**Corded robotic pool cleaner with poolside power unit**

**Who and why**
- For owners of private pools up to 8 × 4 m and 2.5 m deep, who want floor and walls cleaned without a service visit.
- We sell online and ship by parcel. Transit damage, leaks and awkward emptying drive returns.

**Cleaning**
- Floor, and walls up to the waterline, in a two-hour cycle.
- At least 12 m³/h of water through the filter; holds back grains of 0.15 mm.
- Room for 2.5 litres of dirt. Emptying is a clean job, without tools, in under a minute.
- Owners replace worn scrubbing surfaces at home without tools.

**Size and handling**
- Robot as packed: at most 520 × 500 × 240 mm.
- Robot and power unit, without cable: at most 12 kg.
- Carrying load 100 N. Owners will also haul it in by the cable: 190 N.
- Carton survives a 0.6 m drop.

**Safety and environment**
- Chlorinated water to 35 °C, sand, sun. Electrics stay dry at 0.5 bar.
- IEC 60364-7-702: no more than 30 V DC in the basin. The power unit stands 3.5 m from the water, outdoors, double-insulated.
- 230 V mains, CEE 7/17 plug, 160 W running.
- A small child's finger must not reach the pump's moving parts.

**Business**
- 12,000 a year.
- Factory cost at most €170, packed.
- Maker: an injection moulder with hand assembly. Its toolroom builds straight side cores, but no unscrewing or collapsing cores.

---

## What the pool asks for

Floor and walls of the largest pool come to 32 + 60 = 92 m². Rollers 90 mm across at 45 rpm run π × 0.09 × 45 = 12.7 m/min. Over a 316 mm roller width that sweeps 4 m²/min, so one perfect pass takes 23 minutes. Two hours leave room for a five-fold overlap.

With the power unit 3.5 m behind a corner, the farthest point is √(11.5² + 4²) + 2.5 = 14.7 m away. The cable is 15 m.

The hard case is the wall. Only water thrust and suction press the robot on it, so it must weigh almost nothing under water.

## Choices that set the layout

| Question | Taken | Rejected | Why it loses |
|---|---|---|---|
| Voltage | 24 V, 6.2 A | 12 V, 12.4 A | Over 15 m of 2 × 2.5 mm² the drop is 2.6 V of 12, against 1.3 V of 24 |
| Filter | Two baskets lifted out from above | Bag under the belly | The owner turns over a dripping 9 kg machine |
| Drive | One gearmotor and toothed belt a side | Spur gears | Motor to axle is 173 mm: two 58 mm idlers to each end, four a side, meshing in sand |
| Drive | As above | A motor in each of four rollers | Four motors and leads instead of two, against the €170 |
| Dry space | One box for all motors and the board | Three sealed motors | Three covers and gaskets, and wet plugs between them |
| Handle | Folding bow | Fixed bow | The 240 mm limit leaves about 30 mm above the lids, where it would bar their way |

The pump stands upright in the centre and throws its jet upward. The gearmotors lie on either side of it, and the baskets stand in front and behind.

## Water path and wall grip

Water enters two floor inlets, lifts rubber flaps, passes the mesh from inside out and reaches a three-blade impeller of 59 mm. The flaps close when the pump stops, which keeps dirt in a lifted basket.

With a basket out, the 19.5 mm between motor box and pump duct would let a child's finger reach the impeller. A grille clamped under the duct keeps it out. Its slots leave about 2,900 mm² open, against 2,600 mm² in the ring that the blades sweep.

- Room: 2 × (261 × 41 × 153 mm, less 0.11 litre for the inlet) ≈ 3.1 litres.
- Pump: 15 m³/h against 0.05 bar is 21 W. The motor gives 0.25 N m at 2,800 rpm, or 73 W.
- Thrust: ρQ²/A = 1000 × 0.00417² / 0.00289 = 6 N.

Four foam floats, 39.5 mm deep, trim the robot to an estimated 1.5 N heavier than water. At 27 mm they would leave 2.4 N of lift to floats on the cable, which is lost at the waterline: the robot would weigh 3.9 N there, and with 3 N of wet dirt need a friction of almost 0.9. The deeper floats hold 0.29 litre more foam, which lifts 0.29 × 8.3 = 2.4 N at any depth. With 6 N of jet and about 2 N of suction the robot needs 1.5 / 8 = 0.19, and with the dirt (1.5 + 3) / 8 = 0.56. That holds while all of it is under water. With the front axle at the surface, the upper halves of its two rollers, some 0.4 litre, lose 4 N of lift: the robot then needs (1.5 + 4) / 8 = 0.69, and with the dirt (1.5 + 3 + 4) / 8 = 1.06.

## Belts that drive clear of the floor

The belts clear the floor by 14 mm. The robot runs on its rollers, so a stock T10 belt serves and no track mould is needed.

A belt laid straight over the drive wheel would wrap only 29°, or one and a half teeth. Two guide wheels press it down on either side and raise the wrap to 172°, at least eight teeth.

The worst traction is on a shelf barely under water, with the full weight on the rollers: 88 N × 0.6 × 0.045 m = 2.4 N m for two motors. Each gives 2.5 N m, and 5 N m at peak. The rated torque pulls 2.5 / 0.0287 = 87 N in the belt, which a preload of 45 N in each run just carries.

The drive wheel has a bush at each side of the belt's centre line. A floating hexagon pin links it to the motor, so the gearbox takes torque and no belt pull. The guide wheels turn on eccentrics, which tighten the belt.

Foam rings stand 0.5 mm beyond the brushes and touch first. Each brush is a split mat with dovetail tabs, which the owner wraps round the tube. The rings are split too, with one tab each; closed ones would need the roller taken apart.

## Keeping the electrics dry

Only three shafts and one socket pass the box's wall. Every shaft has two lip seals, and the motors hang from blind bosses. Outside pressure pushes the cover onto its gasket.

In a carton drop, taken as 50 g, the 1.05 kg pump motor pulls 515 N on four screws. That is about 1.9 MPa on each screw's 6.2 mm of full thread.

## Pieces, materials and processes

| Pieces | Material | Process | What it asks of the shape |
|---|---|---|---|
| Shell, lids, badge, guard, handle halves, side covers | ASA, for the sun | Injection moulding | Draft; handle in two halves, then welded |
| Chassis, side frames, roller hubs, pump duct and grille | ABS | Injection moulding | Cored bosses |
| Motor box, cover | PBT-GF30 | Injection moulding; box then milled and reamed | Stock on the seats |
| Wheels, centre supports, thrust washers, lid buttons | Acetal | Injection moulding | Ribs, thin webs |
| Bushes, eccentrics | HDPE | Injection moulding | Keys, serrations |
| Impeller, cable clamp | PA6-GF30 | Injection moulding | Parting follows the blades |
| Baskets, filter frames | PP | Injection moulding | Side cores for windows |
| Brushes | TPE | Injection moulding, four jaws | Slits lie in the draw |
| Roller tubes; grip rings | ABS; foam | Sawn from extruded tube; rings then split with a die | Constant section |
| Axles; drive pins | 316 steel | Turned; cold-headed | Hexagon 10 mm |
| Basket bails; springs | 316; 304 steel | Bent; coiled | – |
| Flaps; key mat; gasket | EPDM; EPDM; NBR | Die-cut; pressed; pressed | – |
| Trim floats | Foam | Expanded in a mould | – |
| Motor brackets; heat sink | Aluminium | Stamped; die-cast | One bend; drafted fins |
| Supply case; keypad, light guide | PC-ABS V0; PC | Injection moulding | Tongue and groove |
| Two circuit boards | FR4 | Etched, reflowed | – |

Without unscrewing cores there are no moulded threads. Screws form their own, and the handle pins enter steel inserts.

Shell and chassis are large mouldings from different plastics. At a corner screw, 196 mm from the outlet, a 0.3 % difference in shrinkage moves the hole 0.6 mm. The four corner pilots are therefore slots that point at the outlet, with ±0.7 mm along them, and the outlet stays centred on the duct.

To serve the cost target, motors are brushed and belts are stock. Left and right frames and covers share one mould each, as do both lids, both baskets and both handle halves.

**Bought:** motors, belts, seals, mesh, plugs, the potted 240 W converter and fasteners.

## Cable and power unit

The floating cable enters the right flank through a grommet. A clamp on the chassis takes the pull, and a keyed plug ends it on the motor box. The converter loses about 11 W, which a finned sink sheds into a tunnel under the case.

## Assembly and service

The motor unit is closed and leak-tested first, then screwed into the chassis. Rollers, side frames, wheels, belts and covers follow from the sides. The shell drops over the cable and takes eight screws. Baskets and lids come last. Belt tension is reached by taking off a side cover.

## Check against the brief

- **Packed size:** met; 468 × 441 × 209 mm with the handle folded, of 520 × 500 × 240 mm.
- **Mass:** met by estimate; about 10.6 of 12 kg.
- **Reach:** met with the cable nearly taut; 14.7 of 15 m.
- **Two-hour cycle:** to be tested; the path decides.
- **Walls to the waterline:** to be tested, empty and with 3 N of dirt. This is the weakest point: full baskets may make it slip. The dirty robot needs (1.5 + 3) / 8 = 0.56, close to the 0.6 reckoned on for traction, and the pump grille weakens the jet, which must keep 4.5 / 0.6 − 2 = 5.5 N. Over the last 45 mm, where the front rollers leave the water, only its run-up can carry the robot: with the dirt it lacks up to 8.5 − 0.6 × 8 = 3.7 N, at most 0.17 J in all, and 9 kg at 12.7 m/min bring 0.2 J. To hold there with the dirt takes 8.5 / 0.6 − 2 = 12.2 N of jet, twice the present thrust: pump and outlet must be reworked to give it.
- **12 m³/h:** to be tested; 15 expected, less the flow that the pump grille costs, which is to be measured.
- **0.15 mm grains:** missed as drawn, and to be tested once cured. The mesh is 0.1 mm, but some water is drawn in round the two drive pins and through smaller gaps, and bypasses it. A rubber lip must close on each pin, and the other gaps must come under 0.15 mm, save the air vents beside the outlet: the guard must roof these over and lead them into its jet, so that they draw back only filtered water and still let out the air, which would float the robot.
- **2.5 litres:** met; 3.1.
- **Emptying:** no tools; the minute is to be tested.
- **Home replacement:** to be tested for brushes, whose ends tuck under three claws, and for the split foam rings. A ring's bore is π × 59 − 1 = 184.4 mm round and the tube 188.5 mm. The seam opens to 2.9 mm before the tab's flanks pull, so the foam stretches by only (188.5 − 2.9 − 184.4) / 184.4 = 0.7 %, and by about 3 % in the tab's neck, which is some 6 of the 26 mm wide; whether foam holds such a seam, and whether so slack a ring turns with its tube, is to be tested.
- **Carrying 100 N, cable 190 N, carton drop:** to be tested.
- **0.5 bar:** to be tested; the box wall sees about 29 MPa.
- **30 V limit:** met; 24 V.
- **Mains and outdoor use:** plug met, CEE 7/17; double insulation met by a class II converter with an insulated base plate; rain to be tested.
- **Chlorine, 35 °C, sand and sun:** to be tested. How hot the motors run in their closed box in such water must be worked out first.
- **160 W:** not shown; 6.2 A × 24 V / 0.93 = 160 W is an estimate that leaves nothing for the two boards' own current. Motors or converter must waste less, all the more with a stronger jet.
- **Child's finger:** to be tested with the probe at the outlet, where the guard's slots are 4.6 to 4.8 mm, and with a basket out at the pump grille, where they are 4.6 to 4.7 mm. No switch stops the pump, so there the grille alone guards the impeller.
- **Moulding limits and 12,000 a year:** met but for the brushes; straight side cores only, and each process suits the volume. The brush fins stand up to some 40° off the draw of their jaws: a trial mould must show that the TPE flexes free, or the mat must be moulded flat.
- **€170:** not costed; parts, labour and packing must be priced before release. Brushed motors, stock belts and shared moulds serve it.

One more weak spot: at 5 N m the belt pull reaches 175 N and the slack run goes limp. The preload must rise to about 175 / 2 = 88 N, or the motors' current limit come down; tooth jump is then to be tested.

Open points, not yet in the model that follows:

- Closed gaps, the guard's roof over the air vents, a stronger jet, less waste in motors or converter, and a higher belt preload or lower current limit hold up its release.

design.py (build123d, millimetres) builds the pieces and their assembly, and ends with product, the parts list, where each made piece names the folder of its shop programs. Its other words: bodies: what moves as one, the first standing still; joins: how the copies of a body hold; joints: a tree, each at 0 in the pose drawn; after: joints that move first; holds_by: the pair that keeps a setting, or hand, or load; stops: copies that meet at the end of a range; couples: gears, screws, belts and cables; rolls: how it runs on the floor; springs: their two ends; cables: drawn only; order: each copy with the way it comes from, and how far; show: about six seconds of the product at work; comes_out: pulls right out; along: threaded on before the wire is fixed; limbs: a latch, tab or flap that bends as part of its piece; yearly: how many are made in a year; spec: the ratings, loads, sizes and flows of such a product; drives: what moves each axis; tools: tool points with their payload. Part 1 of 3:

FILE: design.py
"""Corded robotic pool cleaner with its poolside supply. X runs across, the front is -Y."""

from functools import cache
from math import acos, asin, atan2, cos, degrees, hypot, pi, radians, sin, sqrt, tan

from build123d import *


WALL, THIN, DRAFT = 3, 2.5, 0.6
PILOT = {2.9: 2.3, 3.5: 2.8, 4.2: 3.3}  # core holes for thread-forming screws
SPONGE, SPONGE_GAP = (4, 3), 2.2  # sealing strip, and the gap that squeezes it by 27 %

# Rollers
AXLE_Y, AXLE_Z, BRUSH_R = 168, 45, 45
TUBE_D, TUBE_WALL, TUBE_X = 60, 2.5, (6, 158)
RING_D, RING_BORE, RING_L, SLEEVE_BORE = 91, 59, 26, 58.2  # the rings meet the pool first, and sink in until the fins scrub
FINS, FIN_T, FIN_PARTS, FIN_GAP = 30, 2.2, 6, 2
DOVETAIL, SEAM_GAP, SEAM_TURN = (5, 16, 9), 1, 90  # neck, head and length of the tabs that lock a brush or a grip ring
HUB_FLANGE_D, SPIGOT_L, CLAWS, CLAW_W, CLAW_L = 72, 16, 3, 17, 9
HEX, HEX_BORE, JOURNAL_D = 10, 10.15, 8
AXLE_X, SHOULDER_X, CLIP_X = (1.2, 183.2), 14, 11
FLOOD_HOLES, FLOOD_D, FLOOD_R = 6, 7, 19.5  # the rollers fill with water, or the robot would float
SUPPORT_T, SUPPORT_HUB_L, SUPPORT_SCREWS, TONGUE_Y, TONGUE_W = 3.6, 18, ((-9, 114), (9, 114)), 129, 8
SUPPORT_FOOT, SUPPORT_FOOT_Y = (31, 18), 116

# Tracks: T10 timing belts
BELT_PITCH, BELT_T, BELT_X, TOOTH_H, WHEEL_TEETH, WHEEL_R = 10, 3, (182, 207), 2.5, 18, 27.7
DRIVE_Z, GUIDE_Y, GUIDE_Z, GUIDE_R = 88, 61, 68, 30
ECCENTRIC_D, THROW, THROW_TURN, SERRATIONS, SERRATED_D = 17.8, 1.5, 30, 24, 22  # as the track is laid on; turned down and inward from there, each eccentric takes up 4.6 mm of belt
WHEEL_X, WHEEL_FLANGE_X, WHEEL_WEB_X, WHEEL_END_X, WHEEL_HUB_D = 161, 179.5, 182.8, 207.5, 17
BUSH_X, BUSH_D, BUSH_KEY, BUSH_FLANGE_T, GUIDE_X = 163.5, 21, 3, 1.7, (180.5, 209.7)
PIN_X, PIN_HEAD, PIN_SOCKET, PIN_LEAD_IN = (150.4, 210.2), (15, 11.4), (9, 5.25, 8.4), (10.6, 1.2)
TANG_T, TANG_X, TANG_RAMP = 5, (150, 158.5), 2.6
QUILL_BORE, DRIVE_HEX_X, OUTER_BUSH_X = 13, (198.5, 210.5), (196.8, 212.5)

# Side frames and covers
SIDE_APEX_Z, FRAME_R, FRAME_X, COVER_R, COVER_X = 97, 29, (164, 177.5), 30, (209, 217)
HOOD_X, HOOD_Y = 195, 140
POST_D, POST_X = 11.6, 210
GUIDE_POSTS, LOW_POSTS = ((-GUIDE_Y, GUIDE_Z), (GUIDE_Y, GUIDE_Z)), ((-122, 36), (122, 36))
THROWS = (180 - THROW_TURN, THROW_TURN)
GUIDES = tuple((y + THROW * cos(radians(a)), z + THROW * sin(radians(a))) for (y, z), a in zip(GUIDE_POSTS, THROWS))
POSTS = GUIDE_POSTS + LOW_POSTS
FRAME_SCREWS = ((-45, 32), (45, 32), (-100, 78), (100, 78))
FRAME_RIBS = (-140, -GUIDE_Y, -30, 30, GUIDE_Y, 140)
WHEELS = ((-AXLE_Y, AXLE_Z), (0, DRIVE_Z), (AXLE_Y, AXLE_Z))

# Chassis
TUB_X, TUB_Y, TUB_R, TUB_Z, RIM_Z, LEDGE_Y = 162, 120, 10, 16, 146, 142
INLET_Y, INLET, INLET_Z, SHELF_W = 84, (150, 30), 36, 6.5
DRAIN_X, DRAIN_FLAP, DRAIN_HOLES, DRAIN_SLOT, DRAIN_SLOT_Y, DRAIN_SLOT_PITCH = 85, (56, 44), ((-16, 16), (16, 16)), (6, 22), -5, 9
BASKET_REST_X, DRAIN_RECESS, DRAIN_ROOF, PAD_Z = 120, 3.2, 2, 14.5  # nothing hangs lower than the tracks
SIDE_LEDGE, CLAMP_X, CLAMP, CLAMP_BORE, CLAMP_SCREW_Y, CLAMP_EAR_T = (184, 111), 174, (10.5, 36), 10.8, 13, 3.5
SHELL_SCREWS = [(x, s * 132) for s in (-1, 1) for x in (-145, -45, 45, 145)]
SHELL_PILOTS = [SHELL_SCREWS[k] for k in (0, 3, 4, 7)]  # the four corners
SHELL_HOLE_W, SHELL_SLIP = 4.8, 1  # pilots and screw holes are slots, longer than wide by the slip, so shell and chassis may differ in shrinkage
TRIM_FLOAT, TRIM_AT = (150, 40, 39.5), (95, 142)  # they leave the robot about 1.5 N heavier than water at any depth

# Shell; a row is height, half width, half length, bow of the ends, corner radius
SHELL_ROWS = ((70, 202.5, 186, 4, 34), (140, 195.5, 173.5, 7, 35), (210, 184, 156, 11, 36))
HEM_Z, ARCH_Z, ARCH_X, ARCH_R = 77, 117, (163, 156), 12
DECK_Z, DECK_R, SHOULDER_R = 203, 460, 4
CHANNEL, CHANNEL_Z = (348, 44), 190
OUTLET_D, OUTLET_Z = 66.6, (180, 201)
HATCH, HATCH_Z, HATCH_LEDGE, WELL_D, AIR_VENT_Z = (295, 69), 178, 4, 14, 196.5
GUARD_H, GRILLE_Z, GUARD_HUB_D, GUARD_RINGS, GUARD_RING_T, GUARD_BARS = 11, (0.6, 6), 17, 3, 1.4, 3
GUARD_SCREW_X, GUARD_EAR_D, GUARD_EAR_Z, GUARD_EAR_T = 40, 9.2, 6, 2
CABLE_D, CABLE_Y, GROMMET_D, GROMMET_X, GROMMET_TILT = 12, -24, 18, 192.8, 8

# Lids and their latches
LID_X, LID_Y, LID_BOW, LID_R, LID_H, LID_OPEN = (175, 179), (19, 155), 10, 30, 5.5, 100
NOTCH_R, REST_X, REST_NOTCH = 36.5, 105, (22, 5)
HINGE_Y, HINGE_Z, HINGE_D, KNUCKLE_X, KNUCKLE_R = 15, 199.5, 4, (145, 167), 5
BADGE, BADGE_Y, BADGE_T = (97, 46), 114, 1.2
LID_RIBS, LID_POST_L = (146, 156, 165), 16
BUTTON_D, BUTTON_Z, BUTTON_Y, BUTTON_TILT, BUTTON_PUSH = 30, 155, 171, 13, 3
STEM, STEM_END_Y, HOOK_Y, HOOK_W, BARB, STOP_X = (26, 3), 137, 143, 10, 2.4, 9.5

# Handle
PIVOT_Z, PIVOT_D, PAD_X, PAD_IN_X, PAD_R = 173, 8, 198, 185, (20.5, 23)
HANDLE_FOLD, HANDLE_SWING, HANDLE_L, HANDLE_X, HANDLE_BEND = 20, 115, 226, 222, 44
HANDLE_W, HANDLE_H, KNOB_R, KNOB_X = 24, 40, 23, (198.05, 229)
LUG_R, LUG_L, LUG_TURN, LUG_WAY = (9, 20), 4.5, 35, (27, -8)  # the way in for the lug: width and heading
SHOULDER_SCREW, INSERT_X, INSERT = (30, 13, 5.5, 6, 11), 194, (7, 8)  # ISO 7379: shoulder, head, its height, thread, its length
PIVOT_BOSS_D, SPRING_SEAT_X, PIVOT_WASHER = 13.6, 201.7, (8.4, 15, 1.6)
FLARE, FLARE_R = 22, 120  # the arms leave their knobs outward
HANDLE_DOWELS, BULKHEAD_Y = ((HANDLE_X, 110), (100, HANDLE_L)), 45

# Motor unit
BOX, BOX_R, BOX_Z, BOX_WALL = (264.4, 72), 7, (30, 127), 3.5  # its room
BOX_FLANGE, FLANGE_T, MOTOR_X, MOTOR_FLANGE_T, PUMP_FLANGE = (297, 104), 4, 131, 7, (66, 4)
BOX_SCREWS = [(x, y) for x in (-105, -35, 35, 105) for y in (-47, 47)] + [(x, y) for x in (-143, 143) for y in (-22, 22)]
BOX_RIBS, BOX_RIB_PITCH = 7, 35
BOX_FEET, BOX_FOOT_T, MOTOR_BOLTS, PUMP_BOLTS, DUCT_POSTS = (142, 46), 6, 21, 27, (46, 20)
BRACKET, BRACKET_T, BRACKET_TOP, BRACKET_FOOT_X, BRACKET_BORE, BRACKET_SCREWS = (68, 29), 1.5, 32, 103, 48.4, (110, 29.5)
SHAFT_D, SEAL_D, SEAL_L, SPIGOT_H, CORD, GROOVE, GASKET_OUT = 8, 19, 7, 2, 3, (4, 2.3), 3.6
SOCKET, SOCKET_D, SOCKET_FLAT = (68, -16), 16, 1
DUCT_D, DUCT_Z, IMPELLER_D, IMPELLER_Z, BLADE_PITCH, BLADE_SWEEP = 62, 150, 59, (154, 174), 50, 90
PUMP_GRILLE_H, PUMP_GRILLE_RINGS, PUMP_GRILLE_HUB = 4, 4, (15, 10)  # the hub's outside, and its bore round the shaft
BOARD, BOARD_AT, BOARD_HOLES, BOARD_T = (80, 64), (88, 0, 36), (35.5, 27.5), 1.6
BOARD_PLUGS = {"supply": (-14, -25), "pump": (-34, -6), "left": (-14, 26), "right": (14, 26)}

# Filter baskets
BASKET, BASKET_Z, BASKET_WALL, BASKET_WAIST = (280, 50), (29, 184), 2.2, (14.6, 34.6)
BAYS, BAY_PITCH, MULLION_W, MULLION_Y = 7, 36.6, 3.6, 30
BAIL_D, BAIL_X, BAIL_REACH, BAIL_BEND, BAIL_Z, BAIL_LUG_X = 4, (129.5, 141.5), 25, 6, 186.3, 133.8
CHIMNEY_Z, INLET_FLAP, INLET_HOLES, FLAP_T = 52, (154, 38), ((-55, 13), (0, 13), (55, 13)), 1.5
PANEL, PANEL_T, PANEL_EDGE, PANEL_BAR, MESH_T = (274, 151), 2.6, 11, 4, 0.3
PANEL_WEDGE_X, PANEL_BARB_X, PANEL_BARB = 135, 100, (10, 3.5, 0.8)

# Supply, in its own frame: X along the face, Y up the face, Z out of it
SUPPLY, SUPPLY_BOW, SUPPLY_R, SUPPLY_CROWN, SUPPLY_SHOULDER = (238, 196), 5, 52, 27, 46
SUPPLY_AT, SUPPLY_YAW, SUPPLY_TILT = (403, -207), -30, 40
SLOT, SLOT_Y, SLOT_BLEND = (126, 108, 28), 68, 3
KEYPAD, KEYPAD_BOW, KEY_FIELD, KEYPAD_Y, KEYPAD_T = (106, 92), 2.5, (78, 58), -2, 1.6
KEYS = ((-23, 18, 16, 11), (-23, 4, 16, 11), (22, -14, 16, 16))
LAMPS = [(x, y) for y in (18, 4) for x in (-6, 9, 23)] + [(-26, -10)]
FOOT_X, FOOT_Y, FOOT_Z, FOOT_L = 98, (-86, 50), -22, 130
RUBBER_FOOT, RUBBER_FEET_X, RUBBER_FEET_ALONG = (12, 3), 78, (25, 118)
CASE_SCREWS = [(s * x, y) for x, y in ((107, -25), (82, 66), (62, -76)) for s in (-1, 1)]
CONVERTER, CONVERTER_AT, CONVERTER_EARS = (144, 76, 34), (0, -5, -2), (78, 22)
SINK, SINK_T, SINK_HOLES, SINK_WINDOW, TUNNEL_X = (124, 72), 3, (57, 26), (91, 58), 50
SINK_FINS, SINK_FIN_PITCH, SINK_FIN, SINK_SEAL_W = 9, 10, (3, 52, 24), 6
KEY_BOARD, KEY_BOARD_Z, KEY_BOARD_HOLES, KEY_MAT = (96, 76), 13.4, (43, 33), (76, 58, 1.2)
KEY_BOARD_PLUGS = {"in": (-22, -23), "out": (4, -23)}
PORT, PORT_D, GLAND_D = (8, -64), 20, 16

# Cable
CABLE_STRAIGHT = (110, 21)  # length and height of the two straights between coil and robot
CABLE_STRAIGHTS, MAINS_PLUG = ((490, -118, -14), (694, -40, 32)), (425, -147, 165)  # place on the floor, and heading
COIL_AT, COIL_R, COIL_STEP = (515, 106), 200, 14
COIL_LAYERS = ((0, 1, 2, 3, 4, 5), (4.5, 3.5, 2.5, 1.5), (2, 3, 4), (3.5, 2.5))  # 15 m of floating cable
MAINS_D, HANK_AT, HANK_R, HANK_STEP = 7, (559, -170), 29.5, 7.5
HANK_LAYERS = ((0, 1), (1, 0), (0, 1), (1, 0), (0,))  # 1.5 m of mains cord, wound up behind the supply

FOOT = (Align.CENTER, Align.CENTER, Align.MIN)
HERE = ((0, 0),)
CUT = Mode.SUBTRACT
SIDES = [Plane.YZ, Plane.YZ.rotated((0, 0, 180))]  # right and left; Z points outward
ENDS = [Plane.XZ, Plane.XZ.rotated((0, 0, 180))]  # front and rear; Z points outward


# ---------------------------------------------------------------- features that many pieces share
def lean(height, draft=DRAFT):
    return abs(height) * tan(radians(draft))


def both(x, y=0):
    return [(-x, y), (x, y)]


def corners(x, y):
    return both(x, -y) + both(x, y)


def peg(d, z0, z1, at=HERE, draft=DRAFT, on=Plane.XY, mode=Mode.ADD):
    """Round bosses or holes, d across at z0, that narrow towards z1."""
    radii = (d / 2, d / 2 - lean(z1 - z0, draft))[:: 1 if z1 > z0 else -1]
    with Locations(*[on.location * Pos(x, y, min(z0, z1)) for x, y in at]):
        if draft:
            Cone(*radii, abs(z1 - z0), align=FOOT, mode=mode)
        else:
            Cylinder(d / 2, abs(z1 - z0), align=FOOT, mode=mode)


def dish(d, floor, mouth, radius, draft=DRAFT):
    """Cuts a round pocket, d across at its floor, which is blended into its wall."""
    with BuildPart() as pocket:
        peg(d, floor, mouth, draft=-draft)
        fillet(pocket.edges().filter_by(GeomType.CIRCLE).sort_by(SortBy.RADIUS)[0], radius)
    add(pocket.part, mode=CUT)


def taper(outline, z0, z1, at=HERE, inset=0, draft=DRAFT, on=Plane.XY, mode=Mode.ADD):
    """A drafted extrusion of an outline, which has its size at z0 and narrows towards z1."""
    prism = loft([Pos(0, 0, z) * outline(inset + lean(z - z0, draft)) for z in (z0, z1)], ruled=True, mode=Mode.PRIVATE)
    with Locations(*[on.location * Pos(x, y) for x, y in at]):
        add(prism, mode=mode)


def oblong(width, length, radius=0):
    def outline(inset):
        with BuildSketch() as plan:
            Rectangle(width - 2 * inset, length - 2 * inset)
            if radius:
                fillet(plan.vertices(), max(radius - inset, 0.3))
        return plan.sketch

    return outline


def hexagon(flats):
    def outline(inset):
        with BuildSketch() as plan:
            RegularPolygon(flats / 2 - inset, 6, major_radius=False)
        return plan.sketch

    return outline


def profile(points, on=Plane.XY, radius=0):
    with BuildSketch() as plan:
        with BuildLine():
            Polyline(*points, close=True)
        make_face()
        if radius:
            fillet(plan.vertices(), radius)
    return on.location * plan.sketch


def turned(points, on=Plane.XY, mode=Mode.ADD):
    """A revolve of (radius, height) points about the Z of a plane."""
    revolve(on.location * profile(points, Plane.XZ), Axis(on.origin, on.z_dir), mode=mode)


def block(x, y, z, mode=Mode.ADD):
    with Locations((sum(x) / 2, sum(y) / 2, sum(z) / 2)):
        Box(*(abs(b - a) for a, b in (x, y, z)), mode=mode)


def ray(r, angle):
    return r * cos(radians(angle)), r * sin(radians(angle))


def clip_groove(groove, z):
    d, width = groove
    turned([(d / 2, z), (d, z), (d, z + width), (d / 2, z + width)], mode=CUT)


def screw_bosses(size, root, top, depth, at, on=Plane.XY):
    """Bosses that stand from root to top, cored for thread-forming screws, with a lead-in."""
    way = 1 if top > root else -1
    peg(2 * size + 2 * lean(top - root), root, top, at, on=on)
    peg(PILOT[size] + 0.1, top, top - way * depth, at, on=on, mode=CUT)
    peg(size + 0.2, top, top - way * 0.6, at, 45, on, CUT)


# ---------------------------------------------------------------- shell, lids and handle
def bowed(half_x, half_y, bow, radius):
    with BuildSketch() as plan:
        with BuildLine():
            for s in (-1, 1):
                ThreePointArc((-half_x, s * (half_y - bow)), (0, s * half_y), (half_x, s * (half_y - bow)))
                Line((s * half_x, bow - half_y), (s * half_x, half_y - bow))
        make_face()
        fillet(plan.vertices(), radius)
    return plan.sketch


def under_deck(lift, mode=Mode.INTERSECT):
    """The drum that deck and lids are curved on, lift above the deck."""
    with Locations((0, 0, DECK_Z - DECK_R)):
        with Locations(Rot(0, 90, 0)):
            Cylinder(DECK_R + lift, 600, mode=mode)


@cache
def shell_body(inset):
    with BuildPart() as body:
        loft([Pos(0, 0, z) * bowed(x - inset, y - inset, bow, r - inset) for z, x, y, bow, r in SHELL_ROWS])
        under_deck(-inset)
        fillet(body.faces().filter_by(GeomType.CYLINDER).sort_by(SortBy.AREA)[-1].edges(), SHOULDER_R - inset)
    return body.part


def side_outline(radius):
    """Side frames, covers and the shell's side arches: a rounded triangle over the three track wheels."""

    def outline(inset):
        with BuildSketch() as plan:
            Polygon((-AXLE_Y, AXLE_Z), (AXLE_Y, AXLE_Z), (0, SIDE_APEX_Z), align=None)
            offset(amount=radius - inset)
        return plan.sketch

    return outline


def below_hem(mode):
    """All that lies under the shell's lower edge: hem, brush arches and side arches."""
    block((-300, 300), (-300, 300), (0, HEM_Z), mode)
    flare = (ARCH_X[0] - ARCH_X[1]) * 2
    arch = [(-ARCH_X[1] - flare, 2 * HEM_Z - ARCH_Z), (ARCH_X[1] + flare, 2 * HEM_Z - ARCH_Z), (ARCH_X[1], ARCH_Z), (-ARCH_X[1], ARCH_Z)]
    extrude(profile(arch, Plane.XZ, ARCH_R), 300, both=True, mode=mode)
    extrude(Plane.YZ.location * side_outline(COVER_R + 2)(0), 300, both=True, mode=mode)


def tub_outline(inset):
    return oblong(2 * TUB_X, 2 * TUB_Y, TUB_R)(inset)


RIM_INSET = -lean(RIM_Z - TUB_Z)
HATCHES = [(0, -INLET_Y), (0, INLET_Y)]
HINGES = both(HINGE_Y, HINGE_Z)
LUG_X = KNUCKLE_X[0] - 3
LEDGE_Z = BASKET_Z[1] - THIN - SPONGE_GAP  # in each hatch; it carries the seal under the basket's flange
STOP_Y, STOP_BOSS_Z, CATCH_Z, TAIL_HOLE_D = HOOK_Y + 8, BUTTON_Z + STEM[1] / 2 + 0.6, BUTTON_Z - STEM[1] / 2 - 0.6, 6.2
# height of the posts that an open lid rests on: where the top of its notch has swung to
REST_Z = HINGE_Z + (LID_Y[0] + REST_NOTCH[1] - HINGE_Y) * sin(radians(LID_OPEN)) + (DECK_Z + LID_H - 1 - HINGE_Z) * cos(radians(LID_OPEN))


@cache
def shell_room():
    """The hollow of the shell, less all that hangs into it."""
    with BuildPart() as collar:  # meets the chassis' rim, and closes the suction room
        taper(tub_outline, RIM_Z, DECK_Z, inset=RIM_INSET + 0.3, draft=-DRAFT)
        taper(tub_outline, RIM_Z, DECK_Z, inset=RIM_INSET + 2.5, mode=CUT)
    with BuildPart() as backs:  # the bosses for the handle's inserts go on inside the wall
        taper(oblong(16, PIVOT_BOSS_D), PIVOT_Z - PIVOT_BOSS_D / 2, DECK_Z, both(PAD_IN_X + 8), draft=-DRAFT)
        fillet(backs.edges().filter_by(Axis.X).group_by(Axis.Z)[0], PIVOT_BOSS_D / 2 - 0.5)
    with BuildPart() as room:
        add(shell_body(WALL))
        add(backs.part, mode=CUT)
        add(collar.part, mode=CUT)
        taper(oblong(*CHANNEL, 4), DECK_Z, CHANNEL_Z - WALL, inset=-WALL, draft=2, mode=CUT)
        peg(OUTLET_D + 2 * THIN, OUTLET_Z[0], DECK_Z, draft=-DRAFT, mode=CUT)
        taper(oblong(*HATCH, 6), LEDGE_Z - THIN, DECK_Z, HATCHES, inset=-2, draft=-DRAFT, mode=CUT)
        peg(WELL_D, RIM_Z, DECK_Z, SHELL_SCREWS, -DRAFT, mode=CUT)
        peg(6.5, STOP_BOSS_Z, DECK_Z, corners(STOP_X, STOP_Y), -DRAFT, mode=CUT)
        taper(oblong(1.6, STOP_Y - TUB_Y), STOP_BOSS_Z, DECK_Z, corners(STOP_X, (STOP_Y + TUB_Y) / 2), draft=-DRAFT, mode=CUT)  # ribs brace the stop pins' bosses
    return room.part


def handle_pad():
    """The knob rubs on the ring. Two walls inside it, tied by a rib, stop the knob's lug"""
    side, top, root = Plane(SIDES[0].location * Pos(0, PIVOT_Z)), PAD_X - 0.3, PAD_IN_X - 3
    stops = (-HANDLE_FOLD - LUG_TURN, HANDLE_SWING - HANDLE_FOLD + LUG_TURN)
    with BuildPart() as pad:
        peg(sum(LUG_R) + 2, top, root, draft=-1, on=side)
        peg(sum(LUG_R) - 2, top, root, draft=1, on=side, mode=CUT)
        swept = [(0, 0), *(ray(40, a) for a in (stops[0] - 6, 0, 70, stops[1] + 6))]
        extrude(profile(swept, side.offset(PAD_X)), 20, both=True, mode=CUT)
        for angle, way in zip(stops, (-1, 1)):
            taper(oblong(16, WALL), top, root, [(13.5, way * (WALL / 2 + 0.05))], draft=-DRAFT, on=Plane(side.location * Rot(0, 0, angle)))
        peg(PIVOT_BOSS_D, top, root, draft=-DRAFT, on=side)
        with BuildPart():
            peg(2 * PAD_R[1], PAD_X, root, draft=-1, on=side)
            peg(2 * PAD_R[0], PAD_X, root, draft=1, on=side, mode=CUT)
            taper(oblong(20, LUG_WAY[0]), PAD_X, root, [(PAD_R[1], 0)], on=Plane(side.location * Rot(0, 0, LUG_WAY[1])), mode=CUT)
    return pad.part


def shell_slots(width, z0, z1, at, draft=DRAFT, mode=Mode.ADD):
    """Slots where the shell meets the chassis. They point at the outlet, which so stays centred on the duct."""

    def outline(inset):
        with BuildSketch() as plan:
            SlotCenterToCenter(SHELL_SLIP, width - 2 * inset)
        return plan.sketch

    for x, y in at:
        taper(outline, z0, z1, [(hypot(x, y), 0)], draft=draft, on=Plane.XY.rotated((0, 0, degrees(atan2(y, x)))), mode=mode)


def make_shell():
    with BuildPart() as pads:
        add(handle_pad())
        mirror(about=Plane.YZ)
    with BuildPart() as lugs:  # they carry the hinge pins
        with BuildSketch(Plane.YZ):
            with Locations((0, CHANNEL_Z - 1)):
                Rectangle(CHANNEL[1] + 2, HINGE_Z - CHANNEL_Z + 1, align=(Align.CENTER, Align.MIN))
            with Locations(*HINGES):
                Circle(KNUCKLE_R - 0.5)
        extrude(amount=CHANNEL[0] / 2, both=True)
        taper(oblong(4.2, 2 * CHANNEL[1]), CHANNEL_Z - 1, DECK_Z + 2, both(LUG_X) + both(KNUCKLE_X[1] + 3), draft=1, mode=Mode.INTERSECT)
    with BuildPart() as shell:
        add(shell_body(0))
        add(pads.part)
        add(shell_room(), mode=CUT)
        below_hem(CUT)
        # the channel between the lids, with outlet, hinge lugs and lid rests
        taper(oblong(*CHANNEL, 4), DECK_Z, CHANNEL_Z, draft=2, mode=CUT)
        peg(OUTLET_D + 2 * THIN, OUTLET_Z[1], CHANNEL_Z - 1, draft=-1)
        peg(OUTLET_D, CHANNEL_Z, DECK_Z + 1, draft=-DRAFT, mode=CUT)
        peg(OUTLET_D + 0.6, CHANNEL_Z, OUTLET_Z[0] - 1, draft=-1, mode=CUT)  # takes the duct
        peg(6.4, CHANNEL_Z - 1, CHANNEL_Z + GUARD_EAR_Z, both(GUARD_SCREW_X), 1)  # seats for the guard's ears
        taper(oblong(2 * GUARD_SCREW_X, GUARD_EAR_D + 0.8), CHANNEL_Z + GUARD_EAR_Z, DECK_Z, draft=-1, mode=CUT)
        peg(PILOT[2.9] + 0.1, CHANNEL_Z + GUARD_EAR_Z, CHANNEL_Z - 2, both(GUARD_SCREW_X), mode=CUT)
        add(lugs.part)
        taper(oblong(REST_NOTCH[0] - 4, 16, 2), CHANNEL_Z - 1, REST_Z, both(REST_X), draft=2)
        taper(oblong(REST_NOTCH[0] - 8, 12, 1), CHANNEL_Z - WALL, REST_Z - 2, both(REST_X), draft=2, mode=CUT)
        taper(oblong(3, 7, 1), AIR_VENT_Z, DECK_Z + 1, [(0, s * OUTLET_D / 2) for s in (-1, 1)], draft=-1, mode=CUT)  # air leaves the suction room here
        # under the lids: hatches for the baskets, screw wells, ways for hooks and stop pins
        taper(oblong(*HATCH, 6), LEDGE_Z, DECK_Z, HATCHES, draft=-DRAFT, mode=CUT)
        taper(oblong(*HATCH, 6), LEDGE_Z - THIN, LEDGE_Z, HATCHES, HATCH_LEDGE, -3, mode=CUT)
        peg(9.4, RIM_Z + WALL, DECK_Z, SHELL_SCREWS, -DRAFT, mode=CUT)
        shell_slots(SHELL_HOLE_W, RIM_Z - 1, RIM_Z + WALL, SHELL_SCREWS, 0, CUT)
        taper(oblong(HOOK_W + 1.4, 16.4, 1), HATCH_Z - 8, DECK_Z, [(0, s * (HOOK_Y + 3)) for s in (-1, 1)], draft=-DRAFT, mode=CUT)
        peg(2.95, BUTTON_Z, BUTTON_Z + 16, corners(STOP_X, STOP_Y), 0, mode=CUT)
        peg(3.3, BUTTON_Z + 16, DECK_Z, corners(STOP_X, STOP_Y), -DRAFT, mode=CUT)
        # holes that side cores form
        for side in SIDES:
            peg(INSERT[0], PAD_IN_X - 2, INSERT_X, [(0, PIVOT_Z)], 0, side, CUT)
            peg(PIVOT_D + 0.05, INSERT_X, PAD_X, [(0, PIVOT_Z)], -DRAFT, side, CUT)
            peg(HINGE_D - 0.05, LUG_X - 2.5, PAD_X, HINGES, 0, side, CUT)
        for end in ENDS:
            peg(BUTTON_D + 1, BUTTON_Y - 12, BUTTON_Y + 10, [(0, BUTTON_Z)], -DRAFT, end, CUT)
            peg(TAIL_HOLE_D, TUB_Y - 4, TUB_Y + 4, [(0, BUTTON_Z)], 0, end, CUT)
        peg(GROMMET_D, PAD_IN_X, PAD_X + 5, [(CABLE_Y, RIM_Z)], -DRAFT, Plane.YZ, CUT)
        peg(CABLE_D + 1, TUB_X - 5, TUB_X + 5, [(CABLE_Y, RIM_Z)], 0, Plane.YZ, CUT)
        taper(oblong(30, CABLE_D + 0.6), RIM_Z, ARCH_Z - 5, [(PAD_X, CABLE_Y)], draft=-DRAFT, mode=CUT)  # the shell drops over the cable by this slot
    return shell.part


def lid_outline(inset):
    back, front = -LID_Y[0] - inset, inset - LID_Y[1]
    with BuildSketch() as plan:
        with BuildLine():
            ThreePointArc((inset - LID_X[1], front + LID_BOW), (0, front), (LID_X[1] - inset, front + LID_BOW))
            Polyline((LID_X[1] - inset, front + LID_BOW), (LID_X[0] - inset, back), (inset - LID_X[0], back), (inset - LID_X[1], front + LID_BOW))
        make_face()
        fillet(plan.vertices().sort_by(Axis.Y)[:2], LID_R - inset)
        fillet(plan.vertices().sort_by(Axis.Y)[-2:], 7 - inset)
    return plan.sketch


def lid_body(inset):
    with BuildPart() as body:
        taper(lid_outline, DECK_Z + LID_H + 1, HATCH_Z - 12, inset=inset + 0.3, draft=-1)
        under_deck(LID_H - inset)
        if not inset:
            fillet(body.faces().filter_by(GeomType.CYLINDER).sort_by(SortBy.AREA)[-1].edges(), 1.5)
        peg(2 * (NOTCH_R + inset), DECK_Z - 4, DECK_Z + 8, draft=-1, mode=CUT)
        taper(oblong(REST_NOTCH[0], 2 * REST_NOTCH[1], 1), DECK_Z - 4, DECK_Z + 8, both(REST_X, -LID_Y[0]), -inset, -1, mode=CUT)
    return body.part


def make_lid():
    with BuildPart() as hook:  # its barb catches under the button's stem
        y, catch = -HOOK_Y, CATCH_Z
        extrude(profile([(y - 3, DECK_Z), (y - 2.4, catch - 6), (y - 1, catch - 6), (y + BARB, catch - 1), (y + BARB, catch), (y, catch), (y, DECK_Z)], Plane.YZ), HOOK_W / 2, both=True)
        taper(oblong(HOOK_W - 1, 400), catch - 7, DECK_Z, draft=-DRAFT, mode=Mode.INTERSECT)
        taper(oblong(1.4, LID_POST_L), BASKET_Z[1] + 0.05, DECK_Z + LID_H, both(LID_RIBS[0], -INLET_Y), draft=-DRAFT)  # posts press the basket on its seals, which lift the lid when it is freed
        under_deck(LID_H - 1)
    with BuildPart() as ribs:  # they spread the knuckles' load
        taper(oblong(1.7, 76), DECK_Z + LID_H, DECK_Z - 12, [(s * x, -LID_Y[0] - 39.5) for x in LID_RIBS for s in (-1, 1)])
        under_deck(LID_H - 1)
    with BuildPart() as lid:
        add(lid_body(0))
        add(lid_body(THIN), mode=CUT)
        add(ribs.part)
        under_deck(0.2, CUT)
        add(hook.part)
        for side, s in zip(SIDES, (-1, 1)):  # knuckles
            with BuildSketch(side.offset(KNUCKLE_X[0])):
                with Locations((s * HINGE_Y, HINGE_Z)):
                    Circle(KNUCKLE_R)
                arm = [(HINGE_Y - 3, HINGE_Z + 4), (HINGE_Y + 4.9, HINGE_Z), (LID_Y[0] + 1.5, DECK_Z), (LID_Y[0] + 1.5, DECK_Z + 4), (LID_Y[0] - 1, DECK_Z + 4)]
                add(profile([(s * y, z) for y, z in arm][::s]))
            extrude(amount=KNUCKLE_X[1] - KNUCKLE_X[0], dir=side.z_dir)
            peg(HINGE_D + 0.25, KNUCKLE_X[0], KNUCKLE_X[1], [(s * HINGE_Y, HINGE_Z)], 0, side, CUT)
    return lid.part


def make_badge():
    with BuildPart() as badge:
        with BuildSketch(Plane.XY.offset(HATCH_Z)):
            with Locations((0, -BADGE_Y)):
                Ellipse(BADGE[0] / 2, BADGE[1] / 2)
        extrude(amount=40)
        under_deck(LID_H + BADGE_T)
        under_deck(LID_H, CUT)
    return badge.part


def handle_path():
    start = (HANDLE_X - FLARE_R * (1 - cos(radians(FLARE))), 0)
    with BuildLine() as path:
        out = JernArc(start, (sin(radians(FLARE)), cos(radians(FLARE))), FLARE_R, FLARE)
        arm = Line(out @ 1, (HANDLE_X, HANDLE_L - HANDLE_BEND))
        bend = JernArc(arm @ 1, (0, 1), HANDLE_BEND, 90)
        Line(bend @ 1, (0, HANDLE_L))
    return path.wire()


def stop_lug(inset):
    """A hollow sector that stands out of the knob's inner wall."""
    with BuildPart() as lug:
        with BuildSketch(Plane.YZ.offset(KNOB_X[0] - LUG_L - 1)):
            near, rise, drop = LUG_R[0] + inset, tan(radians(LUG_TURN)), inset / cos(radians(LUG_TURN))
            Polygon((near - 0.05, -1), (30, -1), (30, 30 * rise - drop), (near + 0.1, (near + 0.1) * rise - drop), align=None)
            Circle(LUG_R[1] - inset, mode=Mode.INTERSECT)
        extrude(amount=LUG_L + 2 + inset)
        taper(oblong(2 * (KNOB_X[0] - LUG_L), 60), -1, 30, inset=-inset, draft=-1, mode=CUT)
    return lug.part


@cache
def handle_body(inset):
    """The upper half of the bow; it lies about X, the pivot."""
    w, h, low = HANDLE_W / 2 - inset, HANDLE_H / 2 - inset, -1 if inset else 0
    path = handle_path()
    with BuildPart() as body:
        with BuildSketch(Plane(path @ 0, x_dir=Vector(0, 0, 1).cross(path % 0), z_dir=path % 0)) as section:
            Polygon((-w, low), (w, low), (w - lean(h, 3), h), (lean(h, 3) - w, h), align=None)
            fillet(section.vertices().group_by(Axis.Y)[-1], 10.5 - inset)
        sweep(path=path)
        with BuildSketch() as knob:
            r = KNOB_R - inset
            Polygon((KNOB_X[0] - 2, 0), (KNOB_X[1] + 0.4 - inset, 0), (KNOB_X[1] + 0.4 - inset, r - 1), (KNOB_X[0] - 2, r), align=None)
            fillet(knob.vertices().group_by(Axis.X)[-1].sort_by(Axis.Y)[-1], 14.5 - inset)
        revolve(axis=Axis.X)
        taper(oblong(2 * KNOB_X[0], 60), 0, 30, inset=-inset, draft=-1, mode=CUT)
        taper(oblong(2 * KNOB_X[0], 60), 0, -30, inset=-inset, draft=0, mode=CUT)
        taper(oblong(20, 20), 0, 12, [(KNOB_X[1] + 10, 0)], -inset, -1, mode=CUT)
        add(stop_lug(inset))
        split(bisect_by=Plane.XY.offset(low))
        mirror(about=Plane.YZ)
    return body.part


def make_handle_half():
    """Both halves are this piece: its pins enter the sockets of the other."""
    with BuildPart() as room:
        add(handle_body(THIN))
        taper(oblong(40, 1.6), -2, KNOB_R, both(HANDLE_X, BULKHEAD_Y), draft=-DRAFT, mode=CUT)  # bulkheads keep the air in
        peg(6, -2, KNOB_R, [(s * x, y) for x, y in HANDLE_DOWELS for s in (-1, 1)], -DRAFT, mode=CUT)
        taper(oblong(4, 18), -2, KNOB_R, both(SPRING_SEAT_X - 2.1), draft=-DRAFT, mode=CUT)  # seats for the springs
    with BuildPart() as half:
        add(handle_body(0))
        add(room.part, mode=CUT)
        peg(3, 0, -3, HANDLE_DOWELS, 1)
        peg(3.1, 0, 15, [(-x, y) for x, y in HANDLE_DOWELS], mode=CUT)
        for side in SIDES:
            peg(PIVOT_D + 0.2, PAD_X - 1, HANDLE_X, draft=0, on=side, mode=CUT)
            peg(PIVOT_WASHER[1] + 0.4, HANDLE_X, KNOB_X[1] + 1, draft=0, on=side, mode=CUT)
    return half.part


def make_side_cover():
    """Lies as on the right side: X is fore and aft, Y up, Z outward."""
    rim, face = COVER_X
    with BuildPart() as hood:
        taper(side_outline(COVER_R), HOOD_X, rim + 1, inset=0.2, draft=-DRAFT)
        taper(side_outline(COVER_R), HOOD_X, rim + 1, inset=THIN - 0.3, mode=CUT)
        taper(oblong(2 * HOOD_Y + 30, 100), rim + 1, HOOD_X, [(0, AXLE_Z + 50)], draft=45, mode=Mode.INTERSECT)
    with BuildPart() as room:
        taper(side_outline(COVER_R), rim, face - THIN, inset=THIN, draft=1.5)
        fillet(room.faces().sort_by(Axis.Z)[-1].edges(), 2.5)
    with BuildPart() as cover:
        taper(side_outline(COVER_R), rim, face, draft=1.5)
        fillet(cover.faces().sort_by(Axis.Z)[-1].edges(), 5)
        add(room.part, mode=CUT)
        add(hood.part)
        peg(ECCENTRIC_D + 8, face - 1, POST_X, GUIDE_POSTS, 1)  # these rings keep the guide wheels on
        peg(ECCENTRIC_D + 4.4, face - THIN, POST_X, GUIDE_POSTS, -1, mode=CUT)
        peg(14, face - 1, POST_X, GUIDE_POSTS, 1)  # screw wells; the lower two are pilots on their posts
        peg(14.4, face - 1, POST_X - 2, LOW_POSTS, 1)
        peg(POST_D - 0.6, POST_X, POST_X - 2, LOW_POSTS, -5, mode=CUT)
        peg(9.4, POST_X + THIN, face, POSTS, -1, mode=CUT)
        peg(4.6, POST_X, POST_X + THIN, POSTS, 0, mode=CUT)
        mouth = OUTER_BUSH_X[0] + BUSH_FLANGE_T  # the seat of the drive wheel's outer bush
        peg(BUSH_D + 5.4, face - 1, mouth, WHEELS[1:2])
        peg(BUSH_D, mouth, face - THIN, WHEELS[1:2], mode=CUT)
        taper(oblong(BUSH_KEY + 0.3, BUSH_KEY + 0.3), mouth, mouth + 9, [(0, DRIVE_Z + BUSH_D / 2)], mode=CUT)
        peg(BUSH_D + 0.8, mouth, mouth + 0.5, WHEELS[1:2], 45, mode=CUT)
    return cover.part


# ---------------------------------------------------------------- supply case
def supply_outline(inset):
    x, y, bow = SUPPLY[0] / 2, SUPPLY[1] / 2, SUPPLY_BOW
    ends = [(x - bow / 2, bow / 2 - y), (x - 2 * bow, y - 2 * bow), (2 * bow - x, y - 2 * bow), (bow / 2 - x, bow / 2 - y)]
    with BuildSketch() as plan:
        with BuildLine():
            for a, mid, b in zip(ends, [(x, -20), (0, y), (-x, -20), (0, -y)], ends[1:] + ends[:1]):
                ThreePointArc(a, mid, b)
        make_face()
        fillet(plan.vertices(), SUPPLY_R)
        if inset:
            offset(amount=-inset)
    return Sketch() + Face(Wire([Edge.make_three_point_arc(arc @ 0, arc @ 0.5, arc @ 1) for arc in plan.wire().order_edges()]))


@cache
def pillow(way, inset):
    """The case's rounded body, in front of the parting (way 1) or behind it (way -1)."""
    a, b = SUPPLY_SHOULDER - inset, SUPPLY_CROWN - inset
    turns = [radians(t) for t in range(0, 85, 12)]
    with BuildPart() as body:
        loft([Pos(0, 0, way * b * sin(t) / sin(turns[-1])) * supply_outline(inset + a * (1 - cos(t)) + sin(t)) for t in turns])
    return body.part


def slot_outline(inset):
    top, low, high = SLOT
    with BuildSketch() as plan:
        with BuildLine():
            edge = Polyline((-top / 2, high / 2 - 3), (-low / 2, -high / 2), (low / 2, -high / 2), (top / 2, high / 2 - 3))
            ThreePointArc(edge @ 1, (0, high / 2), edge @ 0)
        make_face()
        fillet(plan.vertices(), 7)
        if inset:
            offset(amount=-inset)
    return plan.sketch


FLOOR_WAY = (cos(radians(SUPPLY_TILT)), -sin(radians(SUPPLY_TILT)))  # the floor, in the supply's Y and Z
HEEL = (FOOT_Y[0] + FOOT_L * FLOOR_WAY[0], FOOT_Z + FOOT_L * FLOOR_WAY[1])
FOOT_DRAFT = 2


def supply_foot(inset):
    """The wedge that the supply leans on."""
    with BuildPart() as foot:
        with BuildSketch(Plane.YZ):
            Polygon((FOOT_Y[0] - 3, -8), (FOOT_Y[0], FOOT_Z), HEEL, (FOOT_Y[1], -8), align=None)
            if inset:
                offset(amount=-inset)
        extrude(amount=FOOT_X + 5, both=True)
        taper(oblong(2 * FOOT_X, 180, 44), 0, HEEL[1] - 1, inset=inset, draft=FOOT_DRAFT, mode=Mode.INTERSECT)
    return foot.part


SUPPLY_FLARE = -8  # draft of the handle slot, which widens to both faces
JOINTS = [(supply_outline, HERE, 1), (slot_outline, [(0, SLOT_Y)], -1)]  # the two halves meet round the rim and round the slot


def case_half(way):
    """One half of the case, still solid, with the handle slot and its blended rim."""
    with BuildPart() as half:
        add(pillow(way, 0))
        taper(slot_outline, 0, way * (SUPPLY_CROWN + 1), [(0, SLOT_Y)], draft=SUPPLY_FLARE, mode=CUT)
        walls = [face for face in half.faces() if face.bounding_box().min.Y > 0 and face.bounding_box().size.X < SLOT[0] + 5]
        fillet([edge for face in walls for edge in face.edges() if min(abs(end.Z) for end in edge.vertices()) > 1], SLOT_BLEND)
    return half.part


def band(outline, at, way, insets, z0, z1):
    """A strip along one of the case's joints, between two insets from its outside."""
    with BuildPart() as strip:
        outer, inner = sorted(way * i for i in insets)
        taper(outline, z0, z1, at, outer, 1)
        taper(outline, z0, z1, at, inner, -1, mode=CUT)
    return strip.part


def key_outline(width, height):
    return oblong(width, height, min(width, height) / 2 - 0.2)


def keypad_outline(inset):
    return bowed(KEYPAD[0] / 2 - inset, KEYPAD[1] / 2 - inset, KEYPAD_BOW, 8 - inset)


def on_keypad(points):
    return [(x, y + KEYPAD_Y) for x, y, *_ in points]


EAR_SCREWS = [(x, y + CONVERTER_AT[1]) for x, y in corners(*CONVERTER_EARS)]
KEY_BOARD_SCREWS = on_keypad(corners(*KEY_BOARD_HOLES))
MAT_Z = SUPPLY_CROWN - WALL
SINK_AT = (*CONVERTER_AT[:2], CONVERTER_AT[2] - CONVERTER[2] - SINK_T)
CEILING_Z = SINK_AT[2] - SPONGE_GAP  # of the tunnel between the wedge's legs, on its inside


def make_supply_front():
    with BuildPart() as room:
        add(pillow(1, WALL))
        taper(slot_outline, 0, SUPPLY_CROWN, [(0, SLOT_Y)], -WALL, SUPPLY_FLARE, mode=CUT)
        peg(7, 0, SUPPLY_CROWN, CASE_SCREWS, -DRAFT, mode=CUT)
        peg(6, KEY_BOARD_Z + BOARD_T, SUPPLY_CROWN, KEY_BOARD_SCREWS, -DRAFT, mode=CUT)
    with BuildPart() as pilots:  # cored right up to the wall
        peg(PILOT[3.5] + 0.1, 0, SUPPLY_CROWN, CASE_SCREWS + EAR_SCREWS)
        add(pillow(1, WALL - 0.2), mode=Mode.INTERSECT)
    with BuildPart() as front:
        add(case_half(1))
        add(room.part, mode=CUT)
        taper(keypad_outline, SUPPLY_CROWN - 1, SUPPLY_CROWN + 1, [(0, KEYPAD_Y)], -0.2, -3, mode=CUT)
        for joint in JOINTS:  # tongues
            add(band(*joint, (1.6, 2.9), 0, -2))
        peg(7, CONVERTER_AT[2], MAT_Z + 0.5, EAR_SCREWS, -DRAFT)
        add(pilots.part, mode=CUT)
        peg(PILOT[3.5] + 0.4, CONVERTER_AT[2], 1, EAR_SCREWS, 2, mode=CUT)
        peg(PILOT[2.9] + 0.1, KEY_BOARD_Z + BOARD_T, MAT_Z, KEY_BOARD_SCREWS, mode=CUT)
        for key in KEYS:
            taper(key_outline(*key[2:]), SUPPLY_CROWN, MAT_Z - 1, on_keypad([key]), -0.5, -1, mode=CUT)
        peg(4.4, SUPPLY_CROWN, MAT_Z - 1, on_keypad(LAMPS), -1, mode=CUT)
    return front.part


def make_supply_back():
    with BuildPart() as room:
        add(pillow(-1, WALL))
        add(supply_foot(WALL))
        taper(supply_outline, 0, HEEL[1], inset=4.7, draft=1, mode=Mode.INTERSECT)
        taper(slot_outline, 0, -SUPPLY_CROWN, [(0, SLOT_Y)], -WALL, SUPPLY_FLARE, mode=CUT)
        taper(slot_outline, 0, -SUPPLY_CROWN, [(0, SLOT_Y)], -4.7, -1, mode=CUT)
        peg(12, 0, -50, CASE_SCREWS, -DRAFT, mode=CUT)
        taper(oblong(2 * TUNNEL_X, 300), CEILING_Z, HEEL[1] - 1, inset=-WALL, draft=-FOOT_DRAFT, mode=CUT)
    with BuildPart() as back:
        add(case_half(-1))
        add(supply_foot(0))
        add(room.part, mode=CUT)
        # the heat sink's fins reach through a window into a tunnel, which is open to the rear
        taper(oblong(2 * TUNNEL_X, 300), CEILING_Z - WALL, HEEL[1] - 1, draft=-FOOT_DRAFT, mode=CUT)
        taper(oblong(*SINK_WINDOW, 3), CEILING_Z, CEILING_Z - WALL, [SINK_AT[:2]], draft=-FOOT_DRAFT, mode=CUT)
        for joint in JOINTS:  # grooves for the sealing cords
            add(band(*joint, (1.2, 3.5), 0, -3.4), mode=CUT)
        peg(7.6, -WALL, -60, CASE_SCREWS, -DRAFT, mode=CUT)
        peg(3.9, 0, -WALL, CASE_SCREWS, 0, mode=CUT)
        peg(GLAND_D + 0.4, FOOT_X - 10, FOOT_X + 2, [PORT], -DRAFT, SIDES[0], CUT)
        taper(socket_hole(PORT_D), FOOT_X - 10, FOOT_X + 2, [(-PORT[0], PORT[1])], draft=-DRAFT, on=SIDES[1], mode=CUT)  # the flat clocks the socket
    return back.part


def make_heat_sink():
    """Its plate lies on the converter; Z is 0 at the fins' roots. With the case it sheds the 11 W of loss at about 25 K over the air."""
    thickness, length, height = SINK_FIN
    with BuildPart() as sink:
        taper(oblong(*SINK, 4), SINK_T, 0, draft=3)
        taper(oblong(thickness, length, 1.4), 0, -height, [((k - SINK_FINS // 2) * SINK_FIN_PITCH, 0) for k in range(SINK_FINS)], draft=1.5)
        plate = sink.faces().filter_by(Plane.XY).sort_by(SortBy.AREA)[-2]
        fillet([edge for root in plate.inner_wires() for edge in root.edges()], 1)
        peg(3.4, SINK_T, 0, corners(*SINK_HOLES), -5, mode=CUT)
    return sink.part


def make_keypad():
    with BuildPart() as keypad:
        taper(keypad_outline, 0, KEYPAD_T, draft=1)
        taper(oblong(*KEY_FIELD, 5), KEYPAD_T, KEYPAD_T + 0.4, draft=20)  # the raised field of the keys
        for x, y, width, height in KEYS:
            taper(key_outline(width, height), 0, KEYPAD_T + 1, [(x, y)], -0.5, 1, mode=CUT)
        peg(4.3, 0, KEYPAD_T + 1, LAMPS, 1, mode=CUT)
    return keypad.part


SWITCH_H, KEY_WEB = 5, 1.8  # height of the push switches, width of the keys' webs


def make_key_mat():
    """Z is 0 on the inside of the supply's face."""
    switch_top = KEY_BOARD_Z + BOARD_T + SWITCH_H - MAT_Z
    with BuildPart() as mat:
        taper(oblong(*KEY_MAT[:2], 5), 0, -KEY_MAT[2], draft=2)
        for x, y, width, height in KEYS:
            taper(key_outline(width, height), 0, 5.5, [(x, y)], draft=2)
            taper(key_outline(width, height), -KEY_MAT[2], 3.5, [(x, y)], 1.4, 2, mode=CUT)
            taper(key_outline(width, height), -KEY_MAT[2], -0.85, [(x, y)], -KEY_WEB, 2, mode=CUT)  # the web that the key hangs on
            peg(4, 3.5, switch_top + 0.25, [(x, y)], 2)
        peg(3.6, -KEY_MAT[2], 0, LAMPS, 0, mode=CUT)  # stretched round the light guide's pegs
    return mat.part


def make_light_guide():
    """Leads the lamps' light to the keypad, and backs the key mat."""
    top, board = -KEY_MAT[2], KEY_BOARD_Z + BOARD_T - MAT_Z
    with BuildPart() as guide:
        taper(oblong(*KEY_MAT[:2], 5), top, top - 2, draft=2)
        peg(4, top, WALL + 1.2, LAMPS, 1)
        peg(3.6, top - 2, board + 2, LAMPS, 1)
        peg(4, top - 2, board, corners(KEY_MAT[0] / 2 - 4, KEY_MAT[1] / 2 - 4), 1)
        for x, y, width, height in KEYS:
            taper(key_outline(width, height), top, top - 2, [(x, y)], -KEY_WEB, -2, mode=CUT)
    return guide.part


def circuit_board(size, holes):
    with BuildPart() as board:
        with BuildSketch():
            RectangleRounded(*size, 2)
            with Locations(*corners(*holes)):
                Circle(1.6, mode=CUT)
        extrude(amount=BOARD_T)
    return board.part


def make_keypad_board():
    return circuit_board(KEY_BOARD, KEY_BOARD_HOLES)


def make_control_board():
    return circuit_board(BOARD, BOARD_HOLES)


# ---------------------------------------------------------------- small pieces on the shell
BUTTON_BACK_Y = BUTTON_Y - 11


def stem_openings(mode):
    """The window that catches the lid's hook, and the slots that run on the stop pins."""
    block((-HOOK_W / 2 - 0.6, HOOK_W / 2 + 0.6), (-2.5, 2.5), (HOOK_Y - 0.3, HOOK_Y + 11), mode)
    for x in (-STOP_X, STOP_X):
        block((x - 1.65, x + 1.65), (-2.5, 2.5), (STOP_Y - 1.5, STOP_Y + 1.5 + BUTTON_PUSH), mode)

def make_lid_button():
    """Z points out of the shell; the face leans as the shell does."""
    back = BUTTON_BACK_Y
    face = Plane((0, 0, BUTTON_Y), z_dir=(0, sin(radians(BUTTON_TILT)), cos(radians(BUTTON_TILT))))
    with BuildPart() as room:
        peg(BUTTON_D - 4, back, BUTTON_Y + 5, draft=1)
        split(bisect_by=face.offset(-2), keep=Keep.BOTTOM)
    with BuildPart() as button:
        peg(BUTTON_D + 0.3, back, BUTTON_Y + 5)
        split(bisect_by=face, keep=Keep.BOTTOM)
        fillet(button.faces().sort_by(Axis.Z)[-1].edges(), 0.8)
        add(room.part, mode=CUT)
        taper(oblong(*STEM), BUTTON_Y - 1, STEM_END_Y, inset=-0.3)
        taper(oblong(5, STEM[1]), STEM_END_Y, TUB_Y - 3)  # carries the spring
        stem_openings(CUT)
    return button.part


SPRING_D, SPRING_WIRE, SPRING_L = 8, 0.7, STEM_END_Y - (TUB_Y - RIM_INSET - 0.3 + lean(BUTTON_Z + 4 - RIM_Z))


def make_button_spring():
    with BuildPart() as spring:
        peg(SPRING_D, 0, SPRING_L, draft=0)
        peg(SPRING_D - 2 * SPRING_WIRE, 0, SPRING_L, draft=0, mode=CUT)
    return spring.part


def make_outlet_guard():
    """A sleeve with a sunk grille. Its slots of 4.6 mm keep a small child's finger from the impeller; Z is 0 on the channel's floor."""
    low, top = GRILLE_Z
    pitch = ((DUCT_D - GUARD_HUB_D) / 2 + GUARD_RING_T) / (GUARD_RINGS + 1)
    with BuildPart() as guard:
        peg(OUTLET_D - 0.2, GUARD_H, low, draft=0.8)
        taper(oblong(2 * GUARD_SCREW_X + GUARD_EAR_D, GUARD_EAR_D, 4), GUARD_H, GUARD_EAR_Z, draft=1)  # ears
        peg(6, GUARD_EAR_Z + GUARD_EAR_T, GUARD_H, both(GUARD_SCREW_X), -1, mode=CUT)
        peg(3.2, GUARD_EAR_Z, GUARD_H, both(GUARD_SCREW_X), 0, mode=CUT)
        for end in (GUARD_H, 0):
            peg(DUCT_D, top, end, draft=-1, mode=CUT)
        for k in range(GUARD_RINGS, 0, -1):
            peg(GUARD_HUB_D + 2 * k * pitch, top, low, draft=1)
            peg(GUARD_HUB_D + 2 * (k * pitch - GUARD_RING_T), top, low, draft=-1, mode=CUT)
        for k in range(GUARD_BARS):
            taper(oblong(DUCT_D + 2, 1.7), top, low, draft=1, on=Plane.XY.rotated((0, 0, 180 * k / GUARD_BARS)))
        peg(GUARD_HUB_D, top, low, draft=1)
        peg(GUARD_HUB_D - 4, low, top - 2, draft=1, mode=CUT)
    return guard.part


PIVOT_SPRING_D, PIVOT_SPRING_WIRE, PIVOT_SPRING_X = 12.6, 2, SPRING_SEAT_X + PIVOT_WASHER[2]
PIVOT_SPRING_L = INSERT_X + SHOULDER_SCREW[0] - PIVOT_SPRING_X


def make_pivot_spring():
    """It presses the handle's knob on the shell's ring with 150 N. Both rings hold 2.5 N m, three times the handle's lift in water."""
    with BuildPart() as spring:
        peg(PIVOT_SPRING_D, 0, PIVOT_SPRING_L, draft=0)
        peg(PIVOT_SPRING_D - 2 * PIVOT_SPRING_WIRE, 0, PIVOT_SPRING_L, draft=0, mode=CUT)
    return spring.part


# ---------------------------------------------------------------- chassis
FLOOR_Z = TUB_Z + WALL
SHELF_Z, DRAIN_Z = BASKET_Z[0] - SPONGE_GAP, TUB_Z + DRAIN_RECESS
POCKET_Z = SHELF_Z - THIN  # the roof over a centre support's foot
CLAMP_SCREWS = [(CLAMP_X, CABLE_Y + s * CLAMP_SCREW_Y) for s in (-1, 1)]
SUPPORT_BOSSES = [(x, s * y) for s in (-1, 1) for x, y in SUPPORT_SCREWS]
DRAINS = both(DRAIN_X)
DRAIN_SCREWS = [(x + u, y + v) for x, y in DRAINS for u, v in DRAIN_HOLES]
DRAIN_SLOTS = [(x + k * DRAIN_SLOT_PITCH, DRAIN_SLOT_Y) for x, _ in DRAINS for k in range(-2, 3)]
FLAP_HOLE_D, FLAP_R, FLAP_STUB, FLAP_WASHER_T = 5.2, 5, 1.25, 0.8


def flap_bosses(face, way, at):
    """A stub reaches through the flap, so that screw and washer clamp on solid plastic and squeeze the rubber by a sixth."""
    top = face + way * FLAP_STUB
    peg(FLAP_HOLE_D - 0.2, face, top, at, 1)
    peg(6, face, top - way * 7.6, at)
    peg(PILOT[2.9] + 0.1, top, top - way * 6.3, at, mode=CUT)


def saddle_hollows(mode):
    """The cable's saddle is cored from above. Its two outer walls are the clamp's lower jaws."""
    inner, jaw = TUB_X - RIM_INSET, CLAMP_X - CLAMP[0] / 2
    taper(oblong(jaw - inner, CLAMP[1] - 2 * THIN, 1), RIM_Z, RIM_Z - 11, [((jaw + inner) / 2, CABLE_Y)], mode=mode)
    taper(oblong(CLAMP[0] - 2 * THIN, 2 * CLAMP_SCREW_Y - 9, 1), RIM_Z, RIM_Z - 11, [(CLAMP_X, CABLE_Y)], mode=mode)
    peg(PILOT[4.2] + 0.1, RIM_Z, RIM_Z - 11, CLAMP_SCREWS, mode=mode)
    for d, start, end in ((CABLE_D + 1, TUB_X - 5, jaw - 1), (CLAMP_BORE, jaw - 1, jaw + CLAMP[0]), (CABLE_D + 1, jaw + CLAMP[0], SIDE_LEDGE[0])):
        peg(d, start, end, [(CABLE_Y, RIM_Z)], 0, Plane.YZ, mode)
